Carers often have to drive a power wheelchair from behind, in doorways, on ramps and beside vans. They need a small joystick control box fixed behind the backrest. It sends commands only; the chair's own power module drives the motors. The carer must be able to take control and hand it back, see at a glance who has it, and step through five speed limits and see which is set.

The stick must work in every direction and return to neutral when released, even with the box mounted on its side. A broken wire or false reading must stop the chair. The box lives outdoors, in rain and frost, and gets knocked and leaned on. It is a mid-priced product: cost matters, but not ahead of safe control.

The maker builds controls for mobility aids. It has assembly and test benches, and buys from machinists, sheet-metal shops, foundries, plastics and rubber moulders, circuit-board assemblers, finishers and catalogues.

| Subject | Target or limit |
|---|---|
| Volume | 5,000 a year |
| Room, including the stick at full tilt, without plug and bracket | 85 mm wide, 145 mm long, 100 mm high |
| Mass, without lead and bracket | at most 250 g |
| Stick travel | at least 15° every way, to a firm stop |
| Push at the knob | 1 to 3 N over the whole travel |
| Misuse loads on the knob | 100 N sideways at mid-height; 200 N down |
| Protection | IP44, −25 to 50 °C |
| Chair's bracket | flat plate, 50 mm square, with four M5 screws on a centred 30 mm square |
| Chair's lead | four-pole size 1 push-pull plug: 24 V DC, ground, two-wire serial line |

## Design

## What the knocks do to the stick

The sideways load sizes the joystick. I take the push 52 mm above the pivot, just over the knob's middle. At 20° of tilt, 100 N acts 52 × cos 20° = 49 mm above the pivot, while the stop's edge bears 11.6 mm along the shaft. The stop therefore takes 100 × 49 / 11.6 = 420 N, and the pivot about 330 N. On the middle of the tilted knob, 200 N down gives 200 × 55 × sin 20° = 3,800 N·mm, less than the side push's 4,900.

At the bracket, the same push acts 78 mm above the underside. With 30 mm between screw rows, a straight push puts 100 × 78 / (30 × 2) = 130 N on each of two M5 threads. A diagonal push puts 100 × 78 / 42.4 = 184 N on one.

## Keeping the hand off the lamps

The stick goes at the near end; buttons and lamps go beyond it. One button passes control, with a red or green lamp to show who has it. The other steps the speed, shown by five lamps behind a curved window that widens towards "fast". At full tilt the knob reaches 38 mm from the stick's axis and stays about 20 mm short of the buttons.

Along the face, the 49 mm boot flange, 51 mm overlay, gap and edges add up to 114.5 mm. Depth follows from the stack under the stick: 12 mm of floor and screw bosses, 1.9 mm of air, 2.1 mm of shield and sensor board, 13.5 mm up to the pivot, 10 mm to the panel and 2.5 mm of panel make 42 mm.

## Choices weighed

| Question | Chosen | Alternative | Why it loses |
|---|---|---|---|
| Button places | both beyond the stick | one on each side | 49 + 2 × 18 + 5 mm of walls = 90 mm, over the 85 mm limit |
| Pivot | ball in two equal halves | two nested yokes | works, but needs four bearings and puts the 330 N on small pin ends |
| Return | preloaded disc | coil spring bent sideways | no torque at neutral; even at 3 N full tilt, the stick's weight sags it about 1° |
| Sensing | magnet and Hall sensor | potentiometers | wipers wear most around neutral, and a cross-check needs four tracks |
| Air | membrane vent | airtight box | cooling from 20 to −25 °C gives 101 × 45 / 293 = 15.5 kPa of suction on a soft boot |
| Housing | moulded PC-ABS | cast aluminium | even with 1.5 mm walls the shells gain about 34 g, taking the box to about 260 g |

## A pivot that tilts but cannot spin

A 14 mm stainless ball turns in two acetal halves. The ends of a 2.5 mm cross pin run in upright grooves, so the stick tilts every way but twists only 1.3°. The ball's nose is 6.8 mm across and the shaft 7 mm, so the same half fits above and below.

The shaft stops against a 20° cone in the joystick body. Its weakest section is the 3.9 mm relief behind the knob's thread: 94 N × 9 mm over a section modulus of 5.8 mm³ gives 145 MPa, against the 190 MPa proof stress of 303 stainless. The 45 MPa left allows 45 × 11.9 = 540 N of tension, so the knob's tightening torque must be set to stay below that.

## Finding neutral, staying light

A spring presses a 21 mm disc flat on the body. Tilting tips the disc on its rim, and it climbs the shaft. At neutral the spring gives about 5 N; on a 9.5 mm radius that is 48 N·mm, about five times the torque of the stick's weight when the box lies on its side.

On a flat face the disc would climb 4.2 mm. The track falls away outward, which cuts this to 3.6 mm and keeps full tilt light. The sleeve has 4.5 mm before it meets the spring seat. At full tilt the spring is 11.9 mm long, against 7.7 mm solid.

The disc stands on a ring outside the stop's edge, so a dent there does not shift neutral. Its bore leaves the stick 0.5° of play, which the processor's dead band must cover.

## Reading the stick safely

A magnet in the ball's nose hangs 4.9 mm above the sensor board. One Hall sensor with two separate dies reads both axes twice, the second time with its slope reversed. Each pair must add up to the supply voltage; a wrong sum or a broken wire is to stop the chair. A steel cup screens the sensor. The main board is to hold the 24 V inlet, 5 V converter, processor and protected serial line. Apart from the lamps, neither board's electronics are in the model yet; circuits and software must be designed before release.

## Keeping water out while letting air in

Four kinds of seal are squeezed to a hard stop: gasket 0.4 of 1.8 mm, boot flange 0.5 of 3 mm, panel O-rings 0.3 of 1.5 mm, screw O-rings 0.25 of 1 mm. The vent hole lies 38 mm from the base's centre, so its edge clears the bracket plate by 11 mm.

## Materials and processes

At 5,000 a year, moulds pay for the shaped plastic pieces.

| Pieces | Material | Process, and what it asks |
|---|---|---|
| Case | PC-ABS | injection moulding; 2° draft, one side core for the socket hole |
| Base | PC-ABS | injection moulding; wells and insert holes cored from below |
| Boot frame, joystick body | PA6-GF30 | injection moulding; no undercuts |
| Socket halves, disc, spring seat | acetal | injection moulding; one tool for both halves, disc bore reamed |
| Knob | ASA | injection moulding in a polished cavity; cored from below |
| Boot | silicone | compression moulding; thin folds that strip off a mandrel |
| Gasket | EPDM | compression moulding; parted at mid-cord |
| Overlay, window film | PC film | die-cut; round corners |
| Shaft, ball | 303 stainless | turned and cross-drilled; nylon patch on the shaft's thread |
| Spring | spring steel | coiled, ends closed |
| Shield cup | DC01 steel | blanked, drawn, pierced, plated |
| Both boards | FR4 | etched, placed, soldered |

Bought: sealed M12 buttons, lead socket, vent, LEDs, M5 inserts, magnet, cross pin, E-clip, O-rings, panel nuts and screws.

## Building it up

1. Put magnet, shaft and cross pin into the ball.
2. Close the greased ball between its halves in the body; add disc, spring, seat and clip, then sensor board and shield.
3. Stick both films on the case; fit buttons, socket and main board.
4. Lay boot and frame on the face, plug in the stick's lead, bring the joystick up from inside and drive four screws that clamp all three to the panel.
5. Fit inserts, vent, gasket and O-rings to the base and screw it on.
6. Set the knob's insert and screw the knob on dry, by hand, to its set torque.

## Check against the brief

| Target | Verdict |
|---|---|
| Volume | met: every process suits 5,000 a year |
| Room | met: about 76 × 129 × 91 mm with the stick tilted, within 85 × 145 × 100 mm |
| Mass | estimated at 226 g; to be weighed |
| Travel | met: 20° every way, where 15° is asked |
| Push | estimated at 1.2 to 2.4 N; to be tested |
| Misuse loads | to be tested; the stop is the weak place |
| IP44, −25 to 50 °C | to be tested |
| Bracket | met: four M5 inserts on the 30 mm square |
| Lead | 24 V supply and four poles met; the plug's fit is to be tested, and the chair's serial protocol is still to be obtained |
| Control and speed display | two buttons and seven lamps fitted; passing control and stepping the speed are to be tested on a chair |
| Return on its side | estimated at five to one at neutral; the return from full tilt is to be tested |
| Stop on a fault | to be tested |
| Cost | not costed; moulds and pieces are to be priced before release |

The trade-offs are mine. The spring alone gives only 0.9 to 1.2 N at the knob; friction and the boot supply the rest, so the feel depends on the grease. If the push measures under 1 N, the spring must be stiffened; a tenth more force adds only 0.1 N at full tilt. At 420 N the stop may yield, even with its rounded edge. That stays open: its contact stress is to be worked out, and the cone needs a steel ring if it yields. A palm's weight raises a deflected signal by an estimated 5%, but does not move neutral. The frame shows no screws, so changing a boot means opening the case. Only the glued window film closes the lamp holes. The lead's pins still need a static-discharge test.

design.py (build123d, millimetres) builds the pieces and their assembly, and ends with product, the parts list, where each made piece names the folder of its shop programs. Its other words: bodies: what moves as one, the first standing still; joins: how the copies of a body hold; joints: a tree, each at 0 in the pose drawn; stops: copies that meet at the end of a range; followers: pushed along until they touch; springs: their two ends; cables: drawn only; order: each copy with the way it comes from, and how far; show: about six seconds of the product at work; stands: false if it is held, hung or bolted down; mounted: what a wall, door or bench holds; slings: cloth or cord fast to two bodies; part_of: the larger machine; yearly: how many are made in a year; spec: the ratings, loads, sizes and flows of such a product; turn: leaves its place by turning.

FILE: design.py
"""Wheelchair attendant controller: a sealed box with a self-centring joystick, two buttons and seven lamps."""
from math import cos, radians, sin, sqrt, tan

from build123d import *


# Case and base
WIDTH, LENGTH, CORNER, EDGE = 63, 114.5, 4.5, 2.5
HEIGHT, SPLIT, WALL, DRAFT = 42, 5, 2.5, 2
CEILING = HEIGHT - WALL
FLARE = (HEIGHT - SPLIT) * tan(radians(DRAFT))
RECESS = 0.5
CORD, CORD_SQUEEZE, SEAL_INSET, GROOVE_W, TONGUE_W, LIP_W = 1.8, 0.4, 2.1, 2.2, 1.2, 1.2
RIB_W, RIB_HIGH, RIB_LOW, RIB_FLOOR = 1.3, 24, 15, 11
POST_X, POST_Y, POST_D, POST_Z, WELL_D, WELL_OUT = WIDTH / 2 - 7, LENGTH / 2 - 7, 6.8, 26, 6.4, 10
POSTS = [(i * POST_X, j * POST_Y) for i in (-1, 1) for j in (-1, 1)]
INSERT_THREAD, INSERT_PITCH, INSERT_D, INSERT_L = 5, 0.8, 6.4, 8  # M5 heat-set insert, 7 over its knurl, in the standard 6.4 hole
BRACKET = 30  # the square of four M5 screws for the chair's bracket
INSERTS = [(i * BRACKET / 2, j * BRACKET / 2) for i in (-1, 1) for j in (-1, 1)]
SEAL_BORE, SEAL_CORD = 3, 1  # O-rings round the case screws
VENT_Y, VENT_HOLE, VENT_D, VENT_T = 38, 4, 10.2, 0.3  # a membrane vent in the floor, clear of the bracket
SCREW, PILOT, CLEAR, PIN_DRAFT = 2.9, 2.4, 3.2, 0.6
SMALL_SCREW, SMALL_PILOT, SMALL_CLEAR, SMALL_BOSS = 2.2, 1.8, 2.6, 5

# Panel
OVERLAY_W, OVERLAY_L, OVERLAY_R, OVERLAY_Y = 54.5, 51, 3, 26
FILM = RECESS / 2
BUTTON_X, BUTTON_Y, BEZEL_D, BEZEL_TOP, CAP_D = 14.25, 38, 18, 14.6, 12.3
BUTTONS = [(-BUTTON_X, BUTTON_Y), (BUTTON_X, BUTTON_Y)]
BEZEL_H, CAP_H, STROKE, SWITCH_L, TERMINAL_L, TERMINAL_PITCH = 4, 7, 1.5, 13, 4, 5
THREAD, PANEL_HOLE, NUT_AF, NUT_T, RING, RING_SQUEEZE = 12, 12.2, 14, 2.5, 1.5, 0.3  # M12 panel parts
WINDOW_D, LAMP_HOLE, LAMP_PITCH, LAMP_ARC = 3, 3.4, 4.2, 50
STATUS_LAMPS = [(-BUTTON_X, 25), (-BUTTON_X, 15)]
SPEED_X, SPEED_Y = 16, 22.6  # crown of the arc of speed lamps
SPEED_LAMPS = [(x, SPEED_Y - LAMP_ARC + sqrt(LAMP_ARC**2 - (x - SPEED_X) ** 2)) for x in (14 + k * LAMP_PITCH for k in range(-2, 3))]
LAMPS = STATUS_LAMPS + SPEED_LAMPS
SPEED_ENDS = [((5.2, 21.4), 1.5), ((22.4, 22.2), 2.3)]  # centre and radius of the window's ends
SOCKET_D, SOCKET_NOSE, SOCKET_BAND, SOCKET_H, SOCKET_RIBS, SOCKET_TURN = 17.6, 15, 3, 5.5, 4, 55
SOCKET_Z, SOCKET_L, SOCKET_PINS = 27, 9, [(-2, -2), (-2, 2), (2, -2), (2, 2)]
SOCKET_AF = 10.5  # two flats, as on size 1 push-pull sockets

# Main board
BOARD_T, BOARD_W, BOARD_L, BOARD_Y, BOARD_Z = 1.6, 54, 35, 13.5, 32.8
BOARD_SCREWS = [(x, y) for x in (-23.5, 23.5) for y in (-0.5, 15.5)]
LEAD_PITCH, LEAD_HOLE, LAMP_Z = 2.54, 0.9, 36
PLUG_PITCH = 2
PLUGS = {"chair": (-3, 27.5, 4), "stick": (0, -0.5, 8), "mode": (-21, 27.5, 2), "speed": (15, 27.5, 2)}  # x, y, poles

# Joystick; heights are measured from the pivot
STICK_Y, PAD, PAD_R, FRAME, FRAME_BEVEL, NOTCH_L = -27.5, 49, 3, 44, 1.3, 11
KNOB_D, RIM_D, DISH_D, DISH_DEPTH = 41, 39, 35.5, 3
KNOB_TOP, KNOB_H, KNOB_WALL, STEM_D, STEM_FOOT = 58, 14, 3, 13, 38
PIVOT_Z, TILT, PANEL_OPENING = 29.5, 20, 33
DECK = CEILING - PIVOT_Z  # the face that the centring disc tips on
PAD_Z, PAD_T, PAD_SQUEEZE, FRAME_T, FRAME_OPENING = HEIGHT - RECESS - PIVOT_Z, 3, 0.5, 3.5, 36
FRAME_Z = PAD_Z + PAD_T - PAD_SQUEEZE
MOUNT, MOUNT_SHOULDER, MOUNT_SPIGOT = 35, 7.8, 5.8
MOUNTS = [(i * MOUNT / 2, j * MOUNT / 2) for i in (-1, 1) for j in (-1, 1)]
FLANGE, FLANGE_T, SKIRT_R, SKIRT_WALL, SKIRT_FOOT = 42, 3.5, 19, 1.7, -13.5
KEY_X, KEY_W, KEY_L = 10, 1.4, 5  # a rib in the case and a notch in the flange: the stick fits one way only
GATE_ROUND, TRACK_CROWN, TRACK_R = 0.5, 18, 14.5
HALF, HALF_T, HALF_H, HALF_WALL, HALF_BOSS, REGISTER_W = 24, 1.8, DECK - FLANGE_T, 2.5, 6, 3
HALF_SCREWS = [(x, y) for x in (-9, 9) for y in (-9, 9)]
BALL_D, BALL_TOP, NOSE_D, NOSE_Z, NOSE_ROUND, PIN_D, PIN_L, PLAY = 14, 5.9, 6.8, -9.5, 0.75, 2.5, 18, 0.2
PIN_TIGHT, PIN_FREE = PIN_D - 0.02, PIN_D + 0.05  # the cross holes in shaft and ball
GROOVE_H, TWIST = 4.8, 1.3  # the cross pin's grooves and its play in them
SHAFT_D, SHAFT_FOOT, SHAFT_TOP, BALL_FIT, RELIEF_D, RELIEF_W = 7, -4.5, 51, 0.03, 3.9, 1.5
SHOULDER_Z = SHAFT_TOP - INSERT_L  # the knob's insert is screwed down on it
PATCH_LEAD, PATCH_L = 2 * INSERT_PITCH, 4  # nylon patch (DIN 267-28) on the stud, behind two bare turns that start the knob
MAGNET_D, MAGNET_L, MAGNET_HOLE, BREAK = 5, 4, 5.1, 0.4
MAGNET_Z = SHAFT_FOOT - MAGNET_L - 0.1
DISC_D, DISC_T, DISC_RIM, DISC_LAND, DISC_HOLLOW = 21, 2.5, 1, 1, 0.3
SLEEVE_D, SLEEVE_H, SLEEVE_BORE = 10, 12, SHAFT_D + 0.1  # reamed: 0.5 degrees of play at neutral
SPRING_D, SPRING_WIRE, SPRING_COILS, SPRING_FREE, SPRING_L = 11.8, 0.7, 9, 41, 15.5  # 5.1 N at neutral, 5.8 N at full tilt
SPRING_Z = DECK + DISC_T
SEAT_Z, SEAT_D, SEAT_T, SPIGOT_H = SPRING_Z + SPRING_L, 13.5, 2, 1.5
CLIP_Z, CLIP_GROOVE, CLIP_T, CLIP_D = SEAT_Z + SEAT_T, 6, 0.7, 12  # DIN 6799 size 6
BOOT_WALL, NECK_D, NECK_BORE, NECK_Z = 0.6, 10, 6.3, 33  # silicone of 30 Shore A
FOLD_R, FOLD_Z, FOLD_RISE, FOLD_ROUND = [17.5, 14.5, 17.5, 13.5, 17.5, 11], 19, 3.5, 1.2  # clear of the tilted spring
FOLDS = [(r, z) for k, r in enumerate(FOLD_R) for z in (FOLD_Z + (k - 1) * FOLD_RISE + 0.5 if k else PAD_Z, FOLD_Z + k * FOLD_RISE)]
FOLDS += [(NECK_D / 2 - 1, FOLDS[-1][1] + 0.5)]
SENSOR_SCREWS, COLLAR_D, COLLAR_H, TAB_W, TAB_END, TAB_PLUG = [(-16, 0), (16, 0)], 3.6, 1.2, 21, 28, (0, 21.5, 8)
SENSOR_HOLE = COLLAR_D + 0.05
SENSOR_Z = SKIRT_FOOT - BOARD_T
SHIELD_T, SHIELD_BEND, SHIELD_H = 0.5, 1.5, 12

UP = (Align.CENTER, Align.CENTER, Align.MIN)
DOWN = (Align.CENTER, Align.CENTER, Align.MAX)


def level(z):
    return Plane.XY.offset(z)


def outline(inset=0.0):
    """The plan of the case at the joint with the base."""
    grow = FLARE - inset
    return RectangleRounded(WIDTH + 2 * grow, LENGTH + 2 * grow, CORNER + grow, mode=Mode.PRIVATE)


def band(inset, width):
    """A strip that runs round the rim."""
    return outline(inset - width / 2) - outline(inset + width / 2)


def pegs(places, d, start, end, taper=0.0, mode=Mode.ADD):
    """Round bosses or holes from one height to another: d across at the first, narrowing by the taper."""
    far = d / 2 - abs(end - start) * tan(radians(taper))
    with BuildSketch(Plane.XZ, mode=Mode.PRIVATE) as section:
        Polygon((0, start), (d / 2, start), (far, end), (0, end), align=None)
    peg = revolve(section.sketch, Axis.Z, mode=Mode.PRIVATE)
    with Locations(*places):
        add(peg, rotation=(0, 0, 45), mode=mode)


def roots(builder, z, radius):
    """The edges where bosses of about this radius meet a face."""
    rounds = builder.edges().filter_by(GeomType.CIRCLE).filter_by_position(Axis.Z, z - 0.01, z + 0.01)
    return rounds.filter_by(lambda edge: edge.is_closed and 0 <= round(edge.radius - radius, 3) < 0.5)


def gate(top, play=0.0):
    """The cone that the tilted shaft sweeps above the pivot."""
    throat = (SHAFT_D / 2 + play) / cos(radians(TILT))
    Cone(throat, throat + top * tan(radians(TILT)), top, align=UP, mode=Mode.SUBTRACT)


def poles(x, y, count):
    return [(x + (k - (count - 1) / 2) * PLUG_PITCH, y) for k in range(count)]


def socket_place(depth=0.0):
    """On the far wall, leaning with its draft."""
    y = LENGTH / 2 + (HEIGHT - SOCKET_Z) * tan(radians(DRAFT))
    return Pos(0, y, SOCKET_Z) * Rot(DRAFT - 90, 0, 0) * Pos(0, 0, -depth)


def socket_hole():
    """The keyed cut-out for the lead socket."""
    return Circle(PANEL_HOLE / 2 + 0.05, mode=Mode.PRIVATE) & Rectangle(SOCKET_AF + PLAY, 2 * PANEL_HOLE, mode=Mode.PRIVATE)


def make_case_room():
    with BuildPart() as room:
        with BuildSketch(level(SPLIT)):
            add(outline(WALL))
        extrude(amount=CEILING - SPLIT, taper=DRAFT)
        fillet(room.edges().group_by(Axis.Z)[-1], 1)
    return room.part


def make_case():  # the outside has a fine grain, etched into the mould and left undrawn
    room = make_case_room()
    with BuildPart() as case:
        with BuildSketch(level(SPLIT)):
            add(outline())
        extrude(amount=HEIGHT - SPLIT, taper=DRAFT)
        fillet(case.edges().group_by(Axis.Z)[-1], EDGE)
        add(room, mode=Mode.SUBTRACT)
        with BuildSketch(level(SPLIT)):  # tongue that presses the gasket
            add(band(WALL - TONGUE_W / 2, TONGUE_W))
        extrude(amount=WALL + CORD - CORD_SQUEEZE - SPLIT)
        pegs(POSTS, POST_D, POST_Z, CEILING, -PIN_DRAFT)
        with BuildSketch(level(POST_Z + 2)):  # ribs from the posts to the side walls
            with Locations(*[(x * (1 + 4 / POST_X), y) for x, y in POSTS]):
                Rectangle(4, 1.2)
        extrude(amount=CEILING - POST_Z - 2, taper=-PIN_DRAFT)
        pegs(POSTS, PILOT, POST_Z, CEILING + 0.5, PIN_DRAFT, Mode.SUBTRACT)
        pegs(BOARD_SCREWS, SMALL_BOSS, BOARD_Z + BOARD_T, CEILING, -1)
        fillet(roots(case, CEILING, SMALL_BOSS / 2), 0.6)
        pegs(BOARD_SCREWS, SMALL_PILOT, BOARD_Z + BOARD_T, CEILING + 0.5, PIN_DRAFT, Mode.SUBTRACT)
        with BuildSketch(level(CEILING - FLANGE_T)):  # key for the joystick
            with Locations((KEY_X, STICK_Y - FLANGE / 2)):
                Rectangle(KEY_W, KEY_L)
        extrude(amount=FLANGE_T, taper=-PIN_DRAFT)
        with BuildSketch(level(HEIGHT)):  # recesses for the overlay and the boot
            with Locations((0, OVERLAY_Y)):
                RectangleRounded(OVERLAY_W + 0.4, OVERLAY_L + 0.4, OVERLAY_R + 0.2)
            with Locations((0, STICK_Y)):
                RectangleRounded(PAD + 0.4, PAD + 0.4, PAD_R + 0.2)
        extrude(amount=-RECESS, mode=Mode.SUBTRACT)
        with BuildSketch(level(HEIGHT - RECESS)):  # key in the boot's notch, with its nick
            with Locations((-PAD / 2 + 0.9, STICK_Y)):
                Rectangle(2.6, NOTCH_L - 0.6)
        extrude(amount=1.8, taper=12)
        with Locations((-PAD / 2 + 0.9, STICK_Y, HEIGHT + 0.9)):
            Box(0.6, 3.5, 1, align=UP, mode=Mode.SUBTRACT)
        with BuildSketch(level(HEIGHT)):
            with Locations(*BUTTONS):
                Circle(PANEL_HOLE / 2)
            with Locations(*LAMPS):
                Circle(LAMP_HOLE / 2)
            with Locations((0, STICK_Y)):
                Circle(PANEL_OPENING / 2)
                with Locations(*MOUNTS):
                    Circle(MOUNT_SPIGOT / 2 + PLAY)
        extrude(amount=-WALL, mode=Mode.SUBTRACT)
        with BuildSketch(Plane.XZ.offset(-LENGTH / 2)):
            add(Pos(0, SOCKET_Z) * socket_hole())
        extrude(amount=2 * WALL, both=True, mode=Mode.SUBTRACT)
    return case.part


def make_base():
    with BuildPart() as base:
        with BuildSketch(level(SPLIT)):
            add(outline())
        extrude(amount=-SPLIT, taper=DRAFT)
        fillet(base.edges().group_by(Axis.Z)[0], 1.5)
        inset = SEAL_INSET + GROOVE_W / 2 + LIP_W - FLARE
        with BuildSketch(level(SPLIT)):
            RectangleRounded(WIDTH - 2 * inset, LENGTH - 2 * inset, 8)
            with Locations(*POSTS):
                Circle(WELL_OUT / 2 + 0.3, mode=Mode.SUBTRACT)
        extrude(amount=WALL - SPLIT, taper=DRAFT, mode=Mode.SUBTRACT)
        with BuildSketch(level(SPLIT)):
            add(band(SEAL_INSET, GROOVE_W))
        extrude(amount=WALL - SPLIT, mode=Mode.SUBTRACT)
        pegs(POSTS, WELL_OUT, SPLIT, POST_Z, 0.75)
        pegs(INSERTS, 2 * INSERT_D, WALL, INSERT_L + 1.5 + WALL, 1)
        fillet(roots(base, WALL, INSERT_D), 1)
        # Ribs keep the rim on the gasket between the screws, and lead the bracket's load to them
        for top, spots, size in [(RIB_HIGH, [(-POST_X, 0), (POST_X, 0)], (RIB_W, 2 * POST_Y)), (RIB_LOW, [(0, -POST_Y), (0, POST_Y)], (2 * POST_X, RIB_W)),
                                 (RIB_HIGH - 1, [(0, BRACKET / 2)], (2 * POST_X, RIB_W)), (RIB_FLOOR, [(0, -BRACKET / 2)], (2 * POST_X, RIB_W)),
                                 (RIB_FLOOR, [(-BRACKET / 2, 0), (BRACKET / 2, 0)], (RIB_W, BRACKET))]:
            with BuildSketch(level(top)):
                with Locations(*spots):
                    Rectangle(*size)
            extrude(amount=WALL - top, taper=-PIN_DRAFT)
        pegs(POSTS, WELL_D, 0, POST_Z - WALL, PIN_DRAFT, Mode.SUBTRACT)
        pegs(POSTS, CLEAR, 0, POST_Z, mode=Mode.SUBTRACT)
        pegs(POSTS, SEAL_BORE + 2.4 * SEAL_CORD, POST_Z, POST_Z - 0.75 * SEAL_CORD, mode=Mode.SUBTRACT)
        pegs(INSERTS, INSERT_D, 0, INSERT_L + 1.5, PIN_DRAFT, Mode.SUBTRACT)
        # The box breathes here, so that cold doesn't suck the boot onto the spring, nor heat blow it up
        pegs([(0, VENT_Y)], VENT_HOLE, 0, WALL, DRAFT, Mode.SUBTRACT)
        pegs([(0, VENT_Y)], VENT_D + 4 * PLAY, WALL, WALL - VENT_T, DRAFT, Mode.SUBTRACT)
    return base.part


def make_gasket():
    path = outline(SEAL_INSET).wire()
    with BuildPart() as gasket:
        with BuildSketch(Plane(path @ 0, z_dir=path % 0)):
            Circle(CORD / 2)
        sweep(path=path)
    return gasket.part


def make_window_film():
    with BuildPart() as film:
        with BuildSketch():
            with Locations((0, OVERLAY_Y)):
                RectangleRounded(OVERLAY_W, OVERLAY_L, OVERLAY_R)
            with Locations(*BUTTONS):
                Circle(PANEL_HOLE / 2, mode=Mode.SUBTRACT)
        extrude(amount=FILM)
    return film.part


def make_overlay():
    (slow, small), (fast, large) = SPEED_ENDS
    left = [Vector(slow) + Vector(0, side * small).rotate(Axis.Z, 15) for side in (1, -1)]
    right = [Vector(fast) + Vector(0, side * large).rotate(Axis.Z, -12) for side in (1, -1)]
    with BuildPart() as overlay:
        add(make_window_film())
        with BuildSketch():
            with BuildLine():
                RadiusArc(left[0], right[0], 39)
                SagittaArc(right[0], right[1], large)
                RadiusArc(right[1], left[1], -35)
                SagittaArc(left[1], left[0], small)
            make_face()
            with Locations(*STATUS_LAMPS):
                Circle(WINDOW_D / 2)
        extrude(amount=FILM, mode=Mode.SUBTRACT)
    return overlay.part


def make_main_board():
    with BuildPart() as board:
        with BuildSketch():
            with Locations((0, BOARD_Y)):
                RectangleRounded(BOARD_W, BOARD_L, 2)
            with Locations(*BOARD_SCREWS):
                Circle(SMALL_CLEAR / 2, mode=Mode.SUBTRACT)
            with Locations(*LAMPS), GridLocations(0, LEAD_PITCH, 1, 2):
                Circle(LEAD_HOLE / 2, mode=Mode.SUBTRACT)
        extrude(amount=BOARD_T)
    return board.part


def make_knob():
    """A round grip with a flat rim and a shallow polished dish for the palm, cored out from below."""
    foot, roof, hollow = KNOB_TOP - KNOB_H, KNOB_TOP - KNOB_WALL, KNOB_D / 2 - KNOB_WALL
    crown = roof - DISH_DEPTH
    dish = (DISH_D**2 / 4 + DISH_DEPTH**2) / (2 * DISH_DEPTH)
    with BuildPart() as knob:
        with BuildSketch(Plane.XZ) as section:
            with BuildLine():
                RadiusArc((0, KNOB_TOP - DISH_DEPTH), (DISH_D / 2, KNOB_TOP), -dish)
                Line((DISH_D / 2, KNOB_TOP), (RIM_D / 2, KNOB_TOP))
                ThreePointArc((RIM_D / 2, KNOB_TOP), (KNOB_D / 2, KNOB_TOP - KNOB_H / 2), (RIM_D / 2, foot))
                Polyline((RIM_D / 2, foot), (hollow + 0.2, foot), (hollow, roof))
                RadiusArc((hollow, roof), (0, crown), dish)
                Line((0, crown), (0, KNOB_TOP - DISH_DEPTH))
            make_face()
            fillet(section.vertices().group_by(Axis.X)[-1] + section.vertices().group_by(Axis.X)[1], 1)
        revolve(axis=Axis.Z)
        pegs([(0, 0)], STEM_D, STEM_FOOT, crown + 1, -1)  # stem and ribs
        for turn in (0, 90):
            with BuildSketch(level(foot + 4)):
                Rectangle(2 * hollow + 2, 1.2, rotation=turn)
            extrude(amount=roof - foot - 4.2, taper=-PIN_DRAFT)
        pegs([(0, 0)], SHAFT_D + PLAY, STEM_FOOT, SHOULDER_Z, PIN_DRAFT, Mode.SUBTRACT)  # guides the shaft below the insert
        pegs([(0, 0)], INSERT_D, SHOULDER_Z, crown, PIN_DRAFT, Mode.SUBTRACT)
    return knob.part


def make_frame():
    top = FRAME_Z + FRAME_T
    with BuildPart() as frame:
        with BuildSketch(level(FRAME_Z)):
            Rectangle(FRAME, FRAME)
        extrude(amount=FRAME_T, taper=1)
        chamfer(frame.edges().group_by(Axis.Z)[-1], FRAME_BEVEL)
        with BuildSketch(level(FRAME_Z)):  # rounds the corners
            RectangleRounded(FRAME + 0.2, FRAME + 0.2, 1.2)
        extrude(amount=FRAME_T, taper=1, mode=Mode.INTERSECT)
        pegs([(0, 0)], FRAME_OPENING, FRAME_Z, top, -10, Mode.SUBTRACT)
        pegs(MOUNTS, MOUNT_SHOULDER, FRAME_Z, PAD_Z, 1)  # these stand on the case and limit the squeeze of the boot
        pegs(MOUNTS, MOUNT_SPIGOT, PAD_Z, DECK + PLAY, 1)
        pegs(MOUNTS, PILOT, DECK, top - 1, PIN_DRAFT, Mode.SUBTRACT)
    return frame.part


def make_boot():
    with BuildPart() as boot:
        with BuildSketch(level(PAD_Z)):
            RectangleRounded(PAD, PAD, PAD_R)
        extrude(amount=PAD_T)
        chamfer(boot.edges().group_by(Axis.Z)[-1], (PAD - FRAME) / 2 - 0.2)
        with Locations((-PAD / 2, 0, PAD_Z)):
            Box(PAD - FRAME, NOTCH_L, PAD_T, align=UP, mode=Mode.SUBTRACT)
        pegs(MOUNTS, MOUNT_SHOULDER - PAD_SQUEEZE, PAD_Z, PAD_Z + PAD_T, mode=Mode.SUBTRACT)  # tight round the frame's bosses
        pegs([(0, 0)], 2 * FOLD_R[0], PAD_Z, PAD_Z + PAD_T, mode=Mode.SUBTRACT)
        with BuildSketch(Plane.XZ):  # bellows and neck
            with BuildLine():
                FilletPolyline(*FOLDS, radius=FOLD_ROUND)
            trace(line_width=BOOT_WALL)
            with Locations((NECK_BORE / 2, NECK_Z)):
                Rectangle((NECK_D - NECK_BORE) / 2, STEM_FOOT - NECK_Z, align=Align.MIN)
        revolve(axis=Axis.Z)
    return boot.part

def make_body():
    under, land = DECK - FLANGE_T, DISC_D / 2 - DISC_RIM
    fall = TRACK_CROWN - sqrt(TRACK_CROWN**2 - (TRACK_R - land) ** 2)
    with BuildPart() as body:
        with BuildSketch(level(DECK)):
            RectangleRounded(FLANGE, FLANGE, (FLANGE - MOUNT) / 2)
            with Locations((KEY_X, -FLANGE / 2)):
                Rectangle(KEY_W + 3 * PLAY, KEY_L + 3 * PLAY, mode=Mode.SUBTRACT)
        extrude(amount=-FLANGE_T, taper=1)
        gate(DECK)
        fillet(body.edges().filter_by(GeomType.CIRCLE).filter_by(lambda edge: edge.is_closed).sort_by(Axis.Z)[-1], GATE_ROUND)
        with BuildSketch(Plane.XZ):  # the disc's track falls away outward, which keeps the stick light at full tilt
            with BuildLine():
                TangentArc((land, DECK), (TRACK_R, DECK - fall), tangent=(1, 0))
                Polyline((TRACK_R, DECK - fall), (TRACK_R + 1, DECK), (land, DECK))
            make_face()
        revolve(axis=Axis.Z, mode=Mode.SUBTRACT)
        pegs([(0, 0)], 2 * SKIRT_R, SKIRT_FOOT, under, -0.75)
        with BuildSketch(level(SKIRT_FOOT)):  # the room in the skirt, less two bosses for the sensor board
            Circle(SKIRT_R - SKIRT_WALL)
            with Locations(*[(1.25 * x, y) for x, y in SENSOR_SCREWS]):
                SlotCenterToCenter(SENSOR_SCREWS[1][0] / 2, SMALL_BOSS, mode=Mode.SUBTRACT)
        extrude(amount=under - SKIRT_FOOT, taper=PIN_DRAFT, mode=Mode.SUBTRACT)
        with BuildSketch(level(-HALF_T)) as register:  # four ribs hold the edges of both socket halves, without play, and take the side load
            for turn in (0, 90):
                Rectangle(2 * SKIRT_R - SKIRT_WALL, REGISTER_W, rotation=turn)
            Rectangle(HALF, HALF, mode=Mode.SUBTRACT)
        extrude(amount=under + HALF_T, taper=-PIN_DRAFT)
        extrude(register.sketch, amount=-1, taper=20)  # lead-in
        pegs(SENSOR_SCREWS, COLLAR_D, SKIRT_FOOT, SKIRT_FOOT - COLLAR_H, PIN_DRAFT)  # these centre the sensor board
        pegs(SENSOR_SCREWS, SMALL_PILOT, SKIRT_FOOT - COLLAR_H, SKIRT_FOOT + 9, PIN_DRAFT, Mode.SUBTRACT)
        pegs(SENSOR_SCREWS, SMALL_CLEAR, SKIRT_FOOT + 10.5, DECK, -PIN_DRAFT, Mode.SUBTRACT)
        pegs(HALF_SCREWS, HALF_BOSS, HALF_T, under, -1)
        fillet(roots(body, under, HALF_BOSS / 2), 0.6)
        pegs(HALF_SCREWS, PILOT, HALF_T, DECK - 1.5, PIN_DRAFT, Mode.SUBTRACT)
        pegs(MOUNTS, CLEAR, under, DECK, mode=Mode.SUBTRACT)
    return body.part


def make_socket_half():  # packed with a synthetic (PAO) grease, which spares the boot
    seat = (BALL_D + PLAY) / 2
    with BuildPart() as half:
        Sphere(seat + HALF_WALL)
        split(bisect_by=Plane.XY)
        split(bisect_by=level(HALF_H), keep=Keep.BOTTOM)
        with BuildSketch():
            RectangleRounded(HALF, HALF, 3)
        extrude(amount=HALF_T, taper=1)
        with BuildSketch():
            RectangleRounded(PIN_L + 4.6, PIN_D + 4, 1)
        extrude(amount=HALF_H, taper=2)
        with BuildSketch():  # grooves for the ends of the cross pin
            Rectangle(PIN_L + 1, PIN_D + 2 * PLAY)
        extrude(amount=GROOVE_H, taper=PIN_DRAFT, mode=Mode.SUBTRACT)
        Sphere(seat, mode=Mode.SUBTRACT)
        gate(HALF_H, PLAY / 2)
        pegs(HALF_SCREWS, CLEAR, 0, HALF_T, mode=Mode.SUBTRACT)
    return half.part


def cross_hole(d):
    Cylinder(d / 2, PIN_L, rotation=(0, 90, 0), mode=Mode.SUBTRACT)


def make_ball():  # its nose holds the magnet, shut in by the shaft's foot
    with BuildPart() as ball:
        with BuildSketch(Plane.XZ) as section:
            Circle(BALL_D / 2)
            Rectangle(NOSE_D, -NOSE_Z, align=(Align.CENTER, Align.MAX))
            fillet(section.vertices().filter_by_position(Axis.Y, NOSE_Z + 1, -1), NOSE_ROUND)
            with Locations((0, BALL_TOP)):
                Rectangle(BALL_D, BALL_TOP - NOSE_Z, align=(Align.MIN, Align.MAX), mode=Mode.INTERSECT)
        revolve(axis=Axis.Z)
        pegs([(0, 0)], SHAFT_D, SHAFT_FOOT, BALL_TOP, mode=Mode.SUBTRACT)
        pegs([(0, 0)], MAGNET_HOLE, MAGNET_Z, SHAFT_FOOT, mode=Mode.SUBTRACT)
        cross_hole(PIN_FREE)
    return ball.part


def make_shaft():  # the nylon patch lies in the stud's thread and is left undrawn with it
    r, seat, stud, neck = SHAFT_D / 2, (SHAFT_D - BALL_FIT) / 2, INSERT_THREAD / 2, RELIEF_D / 2
    with BuildPart() as shaft:
        with BuildSketch(Plane.XZ):
            Polygon((0, SHAFT_FOOT), (seat - BREAK, SHAFT_FOOT), (seat, SHAFT_FOOT + BREAK), (seat, BALL_TOP), (r, BALL_TOP),
                    (r, SHOULDER_Z - BREAK), (r - BREAK, SHOULDER_Z), (stud, SHOULDER_Z), (stud, SHAFT_TOP - stud + neck), (neck, SHAFT_TOP), (0, SHAFT_TOP), align=None)
            with Locations((CLIP_GROOVE / 2, CLIP_Z)):
                Rectangle(1, CLIP_T + 0.05, align=Align.MIN, mode=Mode.SUBTRACT)
            with Locations((neck, SHOULDER_Z)):
                Rectangle(1, RELIEF_W, align=Align.MIN, mode=Mode.SUBTRACT)
        revolve(axis=Axis.Z)
        cross_hole(PIN_TIGHT)
    return shaft.part


def make_centring_disc():  # rim and bore run in the socket's grease
    with BuildPart() as disc:
        Cylinder(DISC_D / 2, DISC_T, align=UP)
        fillet(disc.edges().group_by(Axis.Z)[0], DISC_RIM)
        pegs([(0, 0)], SLEEVE_D, DISC_T, SLEEVE_H, 1)
        Hole(SLEEVE_BORE / 2)
        pegs([(0, 0)], DISC_D - 2 * (DISC_RIM + DISC_LAND), 0, DISC_HOLLOW, 30, Mode.SUBTRACT)  # it stands on a ring, clear of the gate's edge
    return disc.part


def make_spring_seat():
    with BuildPart() as seat:
        Cylinder(SEAT_D / 2, SEAT_T, align=UP)
        pegs([(0, 0)], SLEEVE_D, 0, -SPIGOT_H, 5)
        Hole((SHAFT_D + PLAY) / 2)
    return seat.part


def make_spring():
    with BuildPart() as spring:
        Cylinder(SPRING_D / 2, SPRING_L, align=UP)
        Hole(SPRING_D / 2 - SPRING_WIRE)
    return spring.part


def make_sensor_board():
    with BuildPart() as board:
        with BuildSketch() as plan:
            Circle(SKIRT_R)
            Rectangle(TAB_W, TAB_END, align=(Align.CENTER, Align.MIN))
            fillet(plan.vertices().filter_by_position(Axis.Y, 1, TAB_END), 1)
            with Locations(*SENSOR_SCREWS):
                Circle(SENSOR_HOLE / 2, mode=Mode.SUBTRACT)
        extrude(amount=BOARD_T)
    return board.part


def make_shield_form(grow, height):
    """The inside of the shield cup, or with grow its outside; the floor's top is at z = 0."""
    with BuildPart() as form:
        pegs([(0, 0)], 2 * (SKIRT_R + SHIELD_BEND + grow), -grow, height)
        fillet(form.edges().group_by(Axis.Z)[0], SHIELD_BEND + grow)
    return form.part


def make_shield():
    outside, inside = make_shield_form(SHIELD_T, SHIELD_H), make_shield_form(0, SHIELD_H)
    with BuildPart() as shield:
        add(outside)
        add(inside, mode=Mode.SUBTRACT)
        with Locations((0, SKIRT_R + 2, 0)):  # notch for the board's tab
            Box(TAB_W + 1, 12, 3 * SHIELD_H, mode=Mode.SUBTRACT)
        pegs(SENSOR_SCREWS, SMALL_CLEAR, -SHIELD_T, 0, mode=Mode.SUBTRACT)
    return shield.part


# Bought parts


def ring_groove():
    with BuildSketch(mode=Mode.PRIVATE) as groove:
        Circle(THREAD / 2 + 1.4 * RING)
        Circle(THREAD / 2, mode=Mode.SUBTRACT)
    extrude(groove.sketch, amount=RING - RING_SQUEEZE, mode=Mode.SUBTRACT)


def make_switch():
    with BuildPart() as switch:
        with BuildSketch(Plane.XZ) as section:
            Polygon((0, -SWITCH_L), (THREAD / 2, -SWITCH_L), (THREAD / 2, 0), (BEZEL_D / 2, 0), (BEZEL_D / 2, 1.2), (BEZEL_TOP / 2, BEZEL_H),
                    (CAP_D / 2 + 0.2, BEZEL_H), (CAP_D / 2 + 0.2, 1.5), (0, 1.5), align=None)
            fillet(section.vertices().group_by(Axis.Y)[-1], 0.4)
        revolve(axis=Axis.Z)
        ring_groove()
        pegs([(0, 0)], 6.1, -4, 1.5, mode=Mode.SUBTRACT)
        with Locations((0, 0, -SWITCH_L)), GridLocations(TERMINAL_PITCH, 0, 2, 1):
            Box(0.5, 2, TERMINAL_L, align=DOWN)
    return switch.part


def make_cap():
    foot, shoulder = 1.5 + STROKE, CAP_H - 1.8
    with BuildPart() as cap:
        with BuildSketch(Plane.XZ) as section:
            with BuildLine():
                Polyline((0, CAP_H), (0, -2), (3, -2), (3, foot), (CAP_D / 2, foot), (CAP_D / 2, shoulder))
                TangentArc((0, CAP_H), (CAP_D / 2, shoulder), tangent=(1, 0))
            make_face()
            fillet(section.vertices().group_by(Axis.X)[-1].sort_by(Axis.Y)[-1], 0.8)
        revolve(axis=Axis.Z)
    return cap.part


def make_socket():
    with BuildPart() as socket:
        with BuildSketch(Plane.XZ) as section:
            Polygon((0, -SOCKET_L), (THREAD / 2, -SOCKET_L), (THREAD / 2, 0), (SOCKET_D / 2, 0), (SOCKET_D / 2, SOCKET_BAND),
                    (SOCKET_D / 2 - 0.5, SOCKET_BAND), (SOCKET_NOSE / 2, SOCKET_H), (5, SOCKET_H), (5, 0), (0, 0), align=None)
            fillet(section.vertices().group_by(Axis.Y)[-1], 0.6)
        revolve(axis=Axis.Z)
        for k in range(SOCKET_RIBS):
            with BuildSketch(Plane.XZ.rotated((0, 0, SOCKET_TURN + k * 360 / SOCKET_RIBS))):
                Polygon((6, SOCKET_BAND), (SOCKET_D / 2 - 0.05, SOCKET_BAND), (SOCKET_NOSE / 2 + 0.2, SOCKET_H - 0.1), (6, SOCKET_H - 0.1), align=None)
            extrude(amount=0.5, both=True)
        ring_groove()
        with GridLocations(SOCKET_AF + 2, 0, 2, 1):
            Box(2, THREAD, SOCKET_L, align=DOWN, mode=Mode.SUBTRACT)
        pegs(SOCKET_PINS, 1, -SOCKET_L - TERMINAL_L, SOCKET_H - 2)
    return socket.part


def make_panel_nut():
    with BuildPart() as nut:
        with BuildSketch():
            RegularPolygon(NUT_AF / 2, 6, major_radius=False)
            Circle(THREAD / 2, mode=Mode.SUBTRACT)
        extrude(amount=-NUT_T)
    return nut.part


def make_o_ring(bore, cord):
    with BuildPart() as ring:
        Torus((bore + cord) / 2, cord / 2)
    return ring.part


def make_vent():
    with BuildPart() as vent:
        Cylinder(VENT_D / 2, VENT_T, align=DOWN)
    return vent.part


def make_lamp():
    with BuildPart() as lamp:
        Cylinder(1.5, 5.15, align=UP)
        fillet(lamp.edges().group_by(Axis.Z)[-1], 1.45)
        Cylinder(1.9, 1, align=UP)
        with GridLocations(LEAD_PITCH, 0, 2, 1):
            Box(0.5, 0.5, 4, align=DOWN)
    return lamp.part


def make_screw(d, length):
    head, high = 1.9 * d, 0.83 * d
    with BuildPart() as screw:
        with BuildSketch(Plane.XZ):
            Polygon((0, -length), (0.1 * d, -length), (d / 2, 0.8 * d - length), (d / 2, 0), (head / 2, 0), (head / 2, high), (0, high), align=None)
        revolve(axis=Axis.Z)
        fillet(screw.edges().group_by(Axis.Z)[-1], 0.35 * d)
        with Locations((0, 0, high)), PolarLocations(0, 2, angular_range=180):
            Box(d, 0.22 * d, 0.5 * d, align=DOWN, mode=Mode.SUBTRACT)
    return screw.part


def make_insert():
    with BuildPart() as insert:
        Cylinder(INSERT_D / 2, INSERT_L, align=DOWN)
        Hole(INSERT_THREAD / 2)
    return insert.part


def make_round(d, length):
    with BuildPart() as rod:
        Cylinder(d / 2, length, align=UP)
        chamfer(rod.edges().filter_by(GeomType.CIRCLE), 0.2)
    return rod.part


def make_clip():
    with BuildPart() as clip:
        with BuildSketch():
            Circle(CLIP_D / 2)
            Circle(CLIP_GROOVE / 2, mode=Mode.SUBTRACT)
            Rectangle(CLIP_D, 0.82 * CLIP_GROOVE, align=(Align.MIN, Align.CENTER), mode=Mode.SUBTRACT)
        extrude(amount=CLIP_T)
    return clip.part


def stick(x=0.0, y=0.0, z=0.0):
    """A place measured from the pivot."""
    return (x, y + STICK_Y, z + PIVOT_Z)


if __name__ == "__main__":
    flip, pivot = Rot(180, 0, 0), Pos(stick())
    switch, cap, nut, ring, lamp, half = make_switch(), make_cap(), make_panel_nut(), make_o_ring(THREAD, RING), make_lamp(), make_socket_half()
    case_screw, stick_screw = make_screw(SCREW, 13), make_screw(SCREW, 9.5)
    board_screw, shield_screw, insert = make_screw(SMALL_SCREW, 6.5), make_screw(SMALL_SCREW, 9.5), make_insert()
    green, yellow = (Pos(x, y, HEIGHT) for x, y in BUTTONS)
    lamps = [Pos(x, y, LAMP_Z) * Rot(0, 0, 90) * lamp for x, y in LAMPS]
    seated = Pos(0, 0, (RING - RING_SQUEEZE) / 2)
    assembly = Compound(children=[
        Pos() * make_case(),  # Case-1
        Pos() * make_base(),  # Base-1
        Pos(0, 0, WALL + CORD / 2) * make_gasket(),  # Gasket-1
        *[Pos(x, y, POST_Z - WALL) * flip * case_screw for x, y in POSTS],  # Case screw
        *[Pos(x, y, POST_Z - 0.375 * SEAL_CORD) * make_o_ring(SEAL_BORE, SEAL_CORD) for x, y in POSTS],  # Screw O-ring
        *[Pos(x, y) * flip * insert for x, y in INSERTS],  # Mounting insert
        Pos(0, VENT_Y, WALL) * make_vent(),  # Vent-1
        Pos(0, 0, HEIGHT - 2 * FILM) * make_window_film(),  # Window film-1
        Pos(0, 0, HEIGHT - FILM) * make_overlay(),  # Overlay-1
        green * switch,  # Mode switch-1
        green * cap,  # Mode button-1
        yellow * switch,  # Speed switch-1
        yellow * cap,  # Speed button-1
        *[Pos(x, y, CEILING) * nut for x, y in BUTTONS],  # Switch nut
        socket_place() * make_socket(),  # Lead socket-1
        socket_place(WALL * cos(radians(DRAFT))) * nut,  # Socket nut-1
        *[place * seated * ring for place in (green, yellow, socket_place())],  # O-ring
        Pos(0, 0, BOARD_Z) * make_main_board(),  # Main board-1
        lamps[0],  # Red LED-1
        *lamps[1:],  # Green LED
        *[Pos(x, y, BOARD_Z) * flip * board_screw for x, y in BOARD_SCREWS],  # Board screw
        pivot * make_frame(),  # Boot frame-1
        pivot * make_boot(),  # Boot-1
        pivot * make_body(),  # Joystick body-1
        *[Pos(stick(x, y, DECK - FLANGE_T)) * flip * stick_screw for x, y in MOUNTS],  # Frame screw
        *[pivot * half, pivot * flip * half],  # Socket half
        *[Pos(stick(x, y, -HALF_T)) * flip * stick_screw for x, y in HALF_SCREWS],  # Socket screw
        pivot * make_shaft(),  # Shaft-1
        pivot * make_ball(),  # Pivot ball-1
        Pos(stick(-PIN_L / 2)) * Rot(0, 90, 0) * make_round(PIN_D, PIN_L),  # Cross pin-1
        Pos(stick(z=MAGNET_Z)) * make_round(MAGNET_D, MAGNET_L),  # Magnet-1
        Pos(stick(z=DECK)) * make_centring_disc(),  # Centring disc-1
        Pos(stick(z=SPRING_Z)) * make_spring(),  # Centring spring-1
        Pos(stick(z=SEAT_Z)) * make_spring_seat(),  # Spring seat-1
        Pos(stick(z=CLIP_Z)) * make_clip(),  # E-clip-1
        pivot * make_knob(),  # Knob-1
        Pos(stick(z=SHOULDER_Z)) * flip * insert,  # Knob insert-1
        Pos(stick(z=SENSOR_Z)) * make_sensor_board(),  # Sensor board-1
        Pos(stick(z=SENSOR_Z)) * make_shield(),  # Shield cup-1
        *[Pos(stick(x, y, SENSOR_Z - SHIELD_T)) * flip * shield_screw for x, y in SENSOR_SCREWS],  # Shield screw
    ])


def copies(name, count):
    return [f"{name}-{k + 1}" for k in range(count)]


def put(names, way, travel):
    return {"put": names, "from": way, "travel": travel}


def made(folder, material, finish):
    return {"folder": folder, "material": material, "finish": finish}


def thread(male, pitch, length, d=THREAD, top=0):
    return [{"male": male, "d": d, "pitch": pitch, "from": [0, 0, top], "to": [0, 0, top - length]}]


def wire(colour, *points):
    return {"d": 1.1, "finish": colour + " plastic", "through": [["box", list(at), list(way)] for at, way in points]}


ABOVE, BELOW = [0, 0, 1], [0, 0, -1]
OUT = [0, cos(radians(DRAFT)), sin(radians(DRAFT))]
IN = [-v for v in OUT]
SWITCH = "sealed push button M12, %s cap, momentary, IP67, 28 V 0.4 A, 1.5 mm at 4 N"
INSERT = {"bought": "heat-set insert M5 x 8, 7 over the knurl, for a 6.4 hole", "finish": "brass", "material": "brass", "grams": 1,
          "threads": thread(False, INSERT_PITCH, INSERT_L, INSERT_THREAD)}
WIRES = [wire(colour, ((socket_place() * Pos(*pin, -SOCKET_L - TERMINAL_L)).position, IN), ((x, y + 5, BOARD_Z - 12), [0, -1, 0]), ((x, y, BOARD_Z), ABOVE))
         for colour, pin, (x, y) in zip(("red", "black", "yellow", "blue"), SOCKET_PINS, poles(*PLUGS["chair"]))]
WIRES += [wire("white", ((bx + side * TERMINAL_PITCH / 2, by, HEIGHT - SWITCH_L - TERMINAL_L), BELOW), ((x, (y + by) / 2, BOARD_Z - 14), [0, -1, 0]), ((x, y, BOARD_Z), ABOVE))
          for (bx, by), plug in zip(BUTTONS, ("mode", "speed")) for side, (x, y) in zip((-1, 1), poles(*PLUGS[plug]))]
WIRES += [wire("grey", (stick(*low, SKIRT_FOOT), ABOVE), (stick(low[0], TAB_END, SKIRT_FOOT + 2.5), [0, 1, 0]), ((x, y + 8, BOARD_Z - 12), ABOVE),
               ((x, y + 4, BOARD_Z - 10), [0, -1, 0]), ((x, y, BOARD_Z), ABOVE)) for low, (x, y) in zip(poles(*TAB_PLUG), poles(*PLUGS["stick"]))]
LEDS = ["Red LED-1", *copies("Green LED", 6)]
MOUNTING = copies("Mounting insert", len(INSERTS))

product = {
    "name": "Wheelchair attendant joystick controller",
    "yearly": 5000,
    "pieces": {
        "Case": made("case", "PC-ABS", "#2a2a2d plastic"),
        "Base": made("base", "PC-ABS", "#2a2a2d plastic"),
        "Gasket": made("gasket", "rubber EPDM", "black rubber"),
        "Window film": made("window_film", "PC", "frosted clear"),
        "Overlay": made("overlay", "PC", "#4a4c52 plastic"),
        "Main board": made("main_board", "FR4", "green"),
        "Boot frame": made("boot_frame", "PA6-GF30", "#202023 plastic"),
        "Boot": made("boot", "silicone", "black rubber"),
        "Joystick body": made("joystick_body", "PA6-GF30", "black plastic"),
        "Socket half": made("socket_half", "acetal (POM)", "white plastic"),
        "Shaft": {**made("shaft", "stainless steel 303", "stainless steel"), "threads": thread(True, INSERT_PITCH, INSERT_L - RELIEF_W, INSERT_THREAD, SHAFT_TOP)},
        "Pivot ball": made("pivot_ball", "stainless steel 303", "stainless steel"),
        "Centring disc": made("centring_disc", "acetal (POM)", "white plastic"),
        "Centring spring": made("centring_spring", "spring steel", "steel"),
        "Spring seat": made("spring_seat", "acetal (POM)", "white plastic"),
        "Knob": made("knob", "ASA", "gloss black plastic"),
        "Sensor board": made("sensor_board", "FR4", "green"),
        "Shield cup": made("shield_cup", "steel DC01", "zinc steel"),
        "Mode switch": {"bought": SWITCH % "green", "finish": "black plastic", "material": "PA6", "grams": 4, "threads": thread(True, 0.75, SWITCH_L)},
        "Mode button": {"bought": SWITCH % "green", "finish": "#2fae72 plastic", "material": "PA6", "grams": 1},
        "Speed switch": {"bought": SWITCH % "yellow", "finish": "black plastic", "material": "PA6", "grams": 4, "threads": thread(True, 0.75, SWITCH_L)},
        "Speed button": {"bought": SWITCH % "yellow", "finish": "#f5b80c plastic", "material": "PA6", "grams": 1},
        "Switch nut": {"bought": "panel nut M12x0.75", "finish": "nickel", "material": "brass", "grams": 1, "threads": thread(False, 0.75, NUT_T)},
        "Lead socket": {"bought": "sealed push-pull panel socket, M12x1 mounting thread with two flats, 4 poles, IP67, 60 V 4 A", "finish": "black plastic", "material": "PA6", "grams": 5, "threads": thread(True, 1, SOCKET_L)},
        "Socket nut": {"bought": "panel nut M12x1", "finish": "nickel", "material": "brass", "grams": 1, "threads": thread(False, 1, NUT_T)},
        "O-ring": {"bought": "ORING 12x1.5", "material": "rubber EPDM"},
        "Screw O-ring": {"bought": "ORING 3x1", "material": "rubber EPDM"},
        "Vent": {"bought": "self-adhesive ePTFE membrane vent 10.2 x 0.3, 5.5 open, IP67, 700 ml/min at 7 kPa", "finish": "white plastic", "material": "PTFE", "grams": 0.1},
        "Red LED": {"bought": "LED 3", "finish": "#e0605a plastic"},
        "Green LED": {"bought": "LED 3", "finish": "#58c878 plastic"},
        "Case screw": {"bought": "TAPPING 2.9x13", "material": "stainless steel 304", "finish": "stainless steel"},
        "Frame screw": {"bought": "TAPPING 2.9x9.5"},
        "Socket screw": {"bought": "TAPPING 2.9x9.5"},
        "Board screw": {"bought": "TAPPING 2.2x6.5"},
        "Shield screw": {"bought": "TAPPING 2.2x9.5"},
        "Mounting insert": INSERT,
        "Knob insert": INSERT,
        "Cross pin": {"bought": "ISO2338 2.5x18", "material": "stainless steel 303", "finish": "stainless steel"},
        "Magnet": {"bought": "MAGNET 5x4"},
        "E-clip": {"bought": "DIN6799 6"},
    },
    "bodies": {
        "box": ["Case-1"],
        "stick": ["Shaft-1", "Pivot ball-1", "Cross pin-1", "Magnet-1", "Spring seat-1", "E-clip-1", "Knob-1", "Knob insert-1"],
        "disc": ["Centring disc-1"],
        "mode cap": ["Mode button-1"],
        "speed cap": ["Speed button-1"],
    },

    "joins": [
        ["Window film-1", "Case-1", "glue"], ["Overlay-1", "Window film-1", "glue"], ["Magnet-1", "Pivot ball-1", "glue"],
        ["Vent-1", "Base-1", "glue"],  # by the ring of acrylic adhesive that it is sold with
        ["Cross pin-1", "Shaft-1", "press"],
        *[[insert, "Base-1", "press"] for insert in MOUNTING],  # heat-set: the knurl, left undrawn, melts into the boss
        ["Knob insert-1", "Knob-1", "press"],  # heat-set likewise; the knob screws on dry, by hand, and the nylon patch on the shaft's stud keeps it tight
        *[[led, "Main board-1", "solder"] for led in LEDS],
    ],
    "joints": [
        {"name": "stick", "type": "ball", "on": "box", "moves": "stick", "at": stick(), "axis": ABOVE,
         "range": {"tilt": [-TILT, TILT], "lean": [-TILT, TILT], "turn": [-TWIST, TWIST]}},  # the gate is round: tilt and lean together reach TILT
        {"name": "climb", "type": "slide", "on": "stick", "moves": "disc", "at": stick(z=DECK), "axis": ABOVE, "range": [0, SEAT_Z - SPIGOT_H - DECK - SLEEVE_H]},
        {"name": "mode", "type": "slide", "on": "box", "moves": "mode cap", "at": [*BUTTONS[0], HEIGHT], "axis": BELOW, "range": [0, STROKE]},
        {"name": "speed", "type": "slide", "on": "box", "moves": "speed cap", "at": [*BUTTONS[1], HEIGHT], "axis": BELOW, "range": [0, STROKE]},
    ],
    "stops": [{"joint": f"stick.{way}", "at": side * TILT, "between": ["Shaft-1", "Joystick body-1"]} for way in ("tilt", "lean") for side in (-1, 1)],
    "followers": [{"joint": "climb", "between": ["Centring disc-1", "Joystick body-1"], "toward": -1}],
    "springs": [{"copy": "Centring spring-1", "from": ["disc", stick(z=SPRING_Z)], "to": ["stick", stick(z=SEAT_Z)]}],
    "slings": [["Boot-1", "box", "stick"]],  # a rubber bellows, squeezed under the frame and stretched on the shaft; it folds and never comes taut
    "cables": WIRES,  # each loom ends in a crimped plug at the board, and the stick's is plugged in before the stick is fitted
    "order": [
        {"group": "lever", "steps": [
            {"put": ["Pivot ball-1"]}, put(["Magnet-1"], ABOVE, 20), put(["Shaft-1"], ABOVE, 15), put(["Cross pin-1"], [1, 0, 0], 20)]},
        {"group": "grip", "steps": [{"put": ["Knob-1"]}, put(["Knob insert-1"], BELOW, 15)]},
        {"group": "joystick", "steps": [
            {"put": ["Joystick body-1"]}, put(["Socket half-1"], BELOW, 30), put(["@lever"], BELOW, 75), put(["Socket half-2"], BELOW, 25),
            put(copies("Socket screw", 4), BELOW, 30), put(["Centring disc-1"], ABOVE, 45), put(["Centring spring-1"], ABOVE, 45),
            put(["Spring seat-1"], ABOVE, 30), put(["E-clip-1"], [-1, 0, 0], 15), put(["Sensor board-1"], BELOW, 10),
            put(["Shield cup-1"], BELOW, 20), put(copies("Shield screw", 2), BELOW, 15)]},
        {"group": "lamp board", "steps": [{"put": ["Main board-1"]}, put(LEDS, ABOVE, 10)]},
        {"group": "bottom", "steps": [{"put": ["Base-1"]}, put(MOUNTING, BELOW, 12), put(["Vent-1"], ABOVE, 25), put(["Gasket-1"], ABOVE, 25),
                                      put(copies("Screw O-ring", 4), ABOVE, 5)]},
        {"put": ["Case-1"]}, put(["Window film-1"], ABOVE, 5), put(["Overlay-1"], ABOVE, 5),
        put(copies("O-ring", 2), ABOVE, 5), put(["Mode switch-1", "Mode button-1"], ABOVE, 25), put(["Speed switch-1", "Speed button-1"], ABOVE, 25),
        put(copies("Switch nut", 2), BELOW, 40),
        put(["O-ring-3"], OUT, 5), put(["Lead socket-1"], OUT, 20), {"put": ["Socket nut-1"], "path": [[15 * v for v in IN], [0, 0, -35]]},
        put(["@lamp board"], BELOW, 45), put(copies("Board screw", 4), BELOW, 40),
        put(["Boot-1"], ABOVE, 10), put(["Boot frame-1"], ABOVE, 30), put(["@joystick"], BELOW, 85), put(copies("Frame screw", 4), BELOW, 45),
        put(["@bottom"], BELOW, 25), put(copies("Case screw", 4), BELOW, 35), put(["@grip"], ABOVE, 20),
    ],
    "show": [
        {"move": {"mode": STROKE}, "seconds": 0.4}, {"light": True, "move": {"mode": 0}, "seconds": 0.4},
        {"move": {"speed": STROKE}, "seconds": 0.4}, {"move": {"speed": 0}, "seconds": 0.4},
        {"move": {"stick.tilt": -TILT}, "seconds": 0.8}, {"move": {"stick.tilt": TILT}, "seconds": 1.1}, {"move": {"stick.tilt": 0}, "seconds": 0.5},
        {"move": {"stick.lean": -TILT}, "seconds": 0.7}, {"move": {"stick.lean": TILT}, "seconds": 1}, {"move": {"stick.lean": 0}, "seconds": 0.5},
    ],
    "part_of": "power wheelchair",
    "stands": False, "mounted": MOUNTING,  # bolted to the chair's bracket, on which the base lies flat
    "spec": {
        "volts": 24, "watts": 0.5, "ip": 44, "mates": [[insert, "M5"] for insert in MOUNTING],
        "loads": [{"on": "Knob-1", "newtons": 100, "way": [0, 1, 0], "at": stick(z=KNOB_TOP - DISH_DEPTH - KNOB_WALL)}, {"on": "Knob-1", "newtons": 200, "way": BELOW}],
    },
}
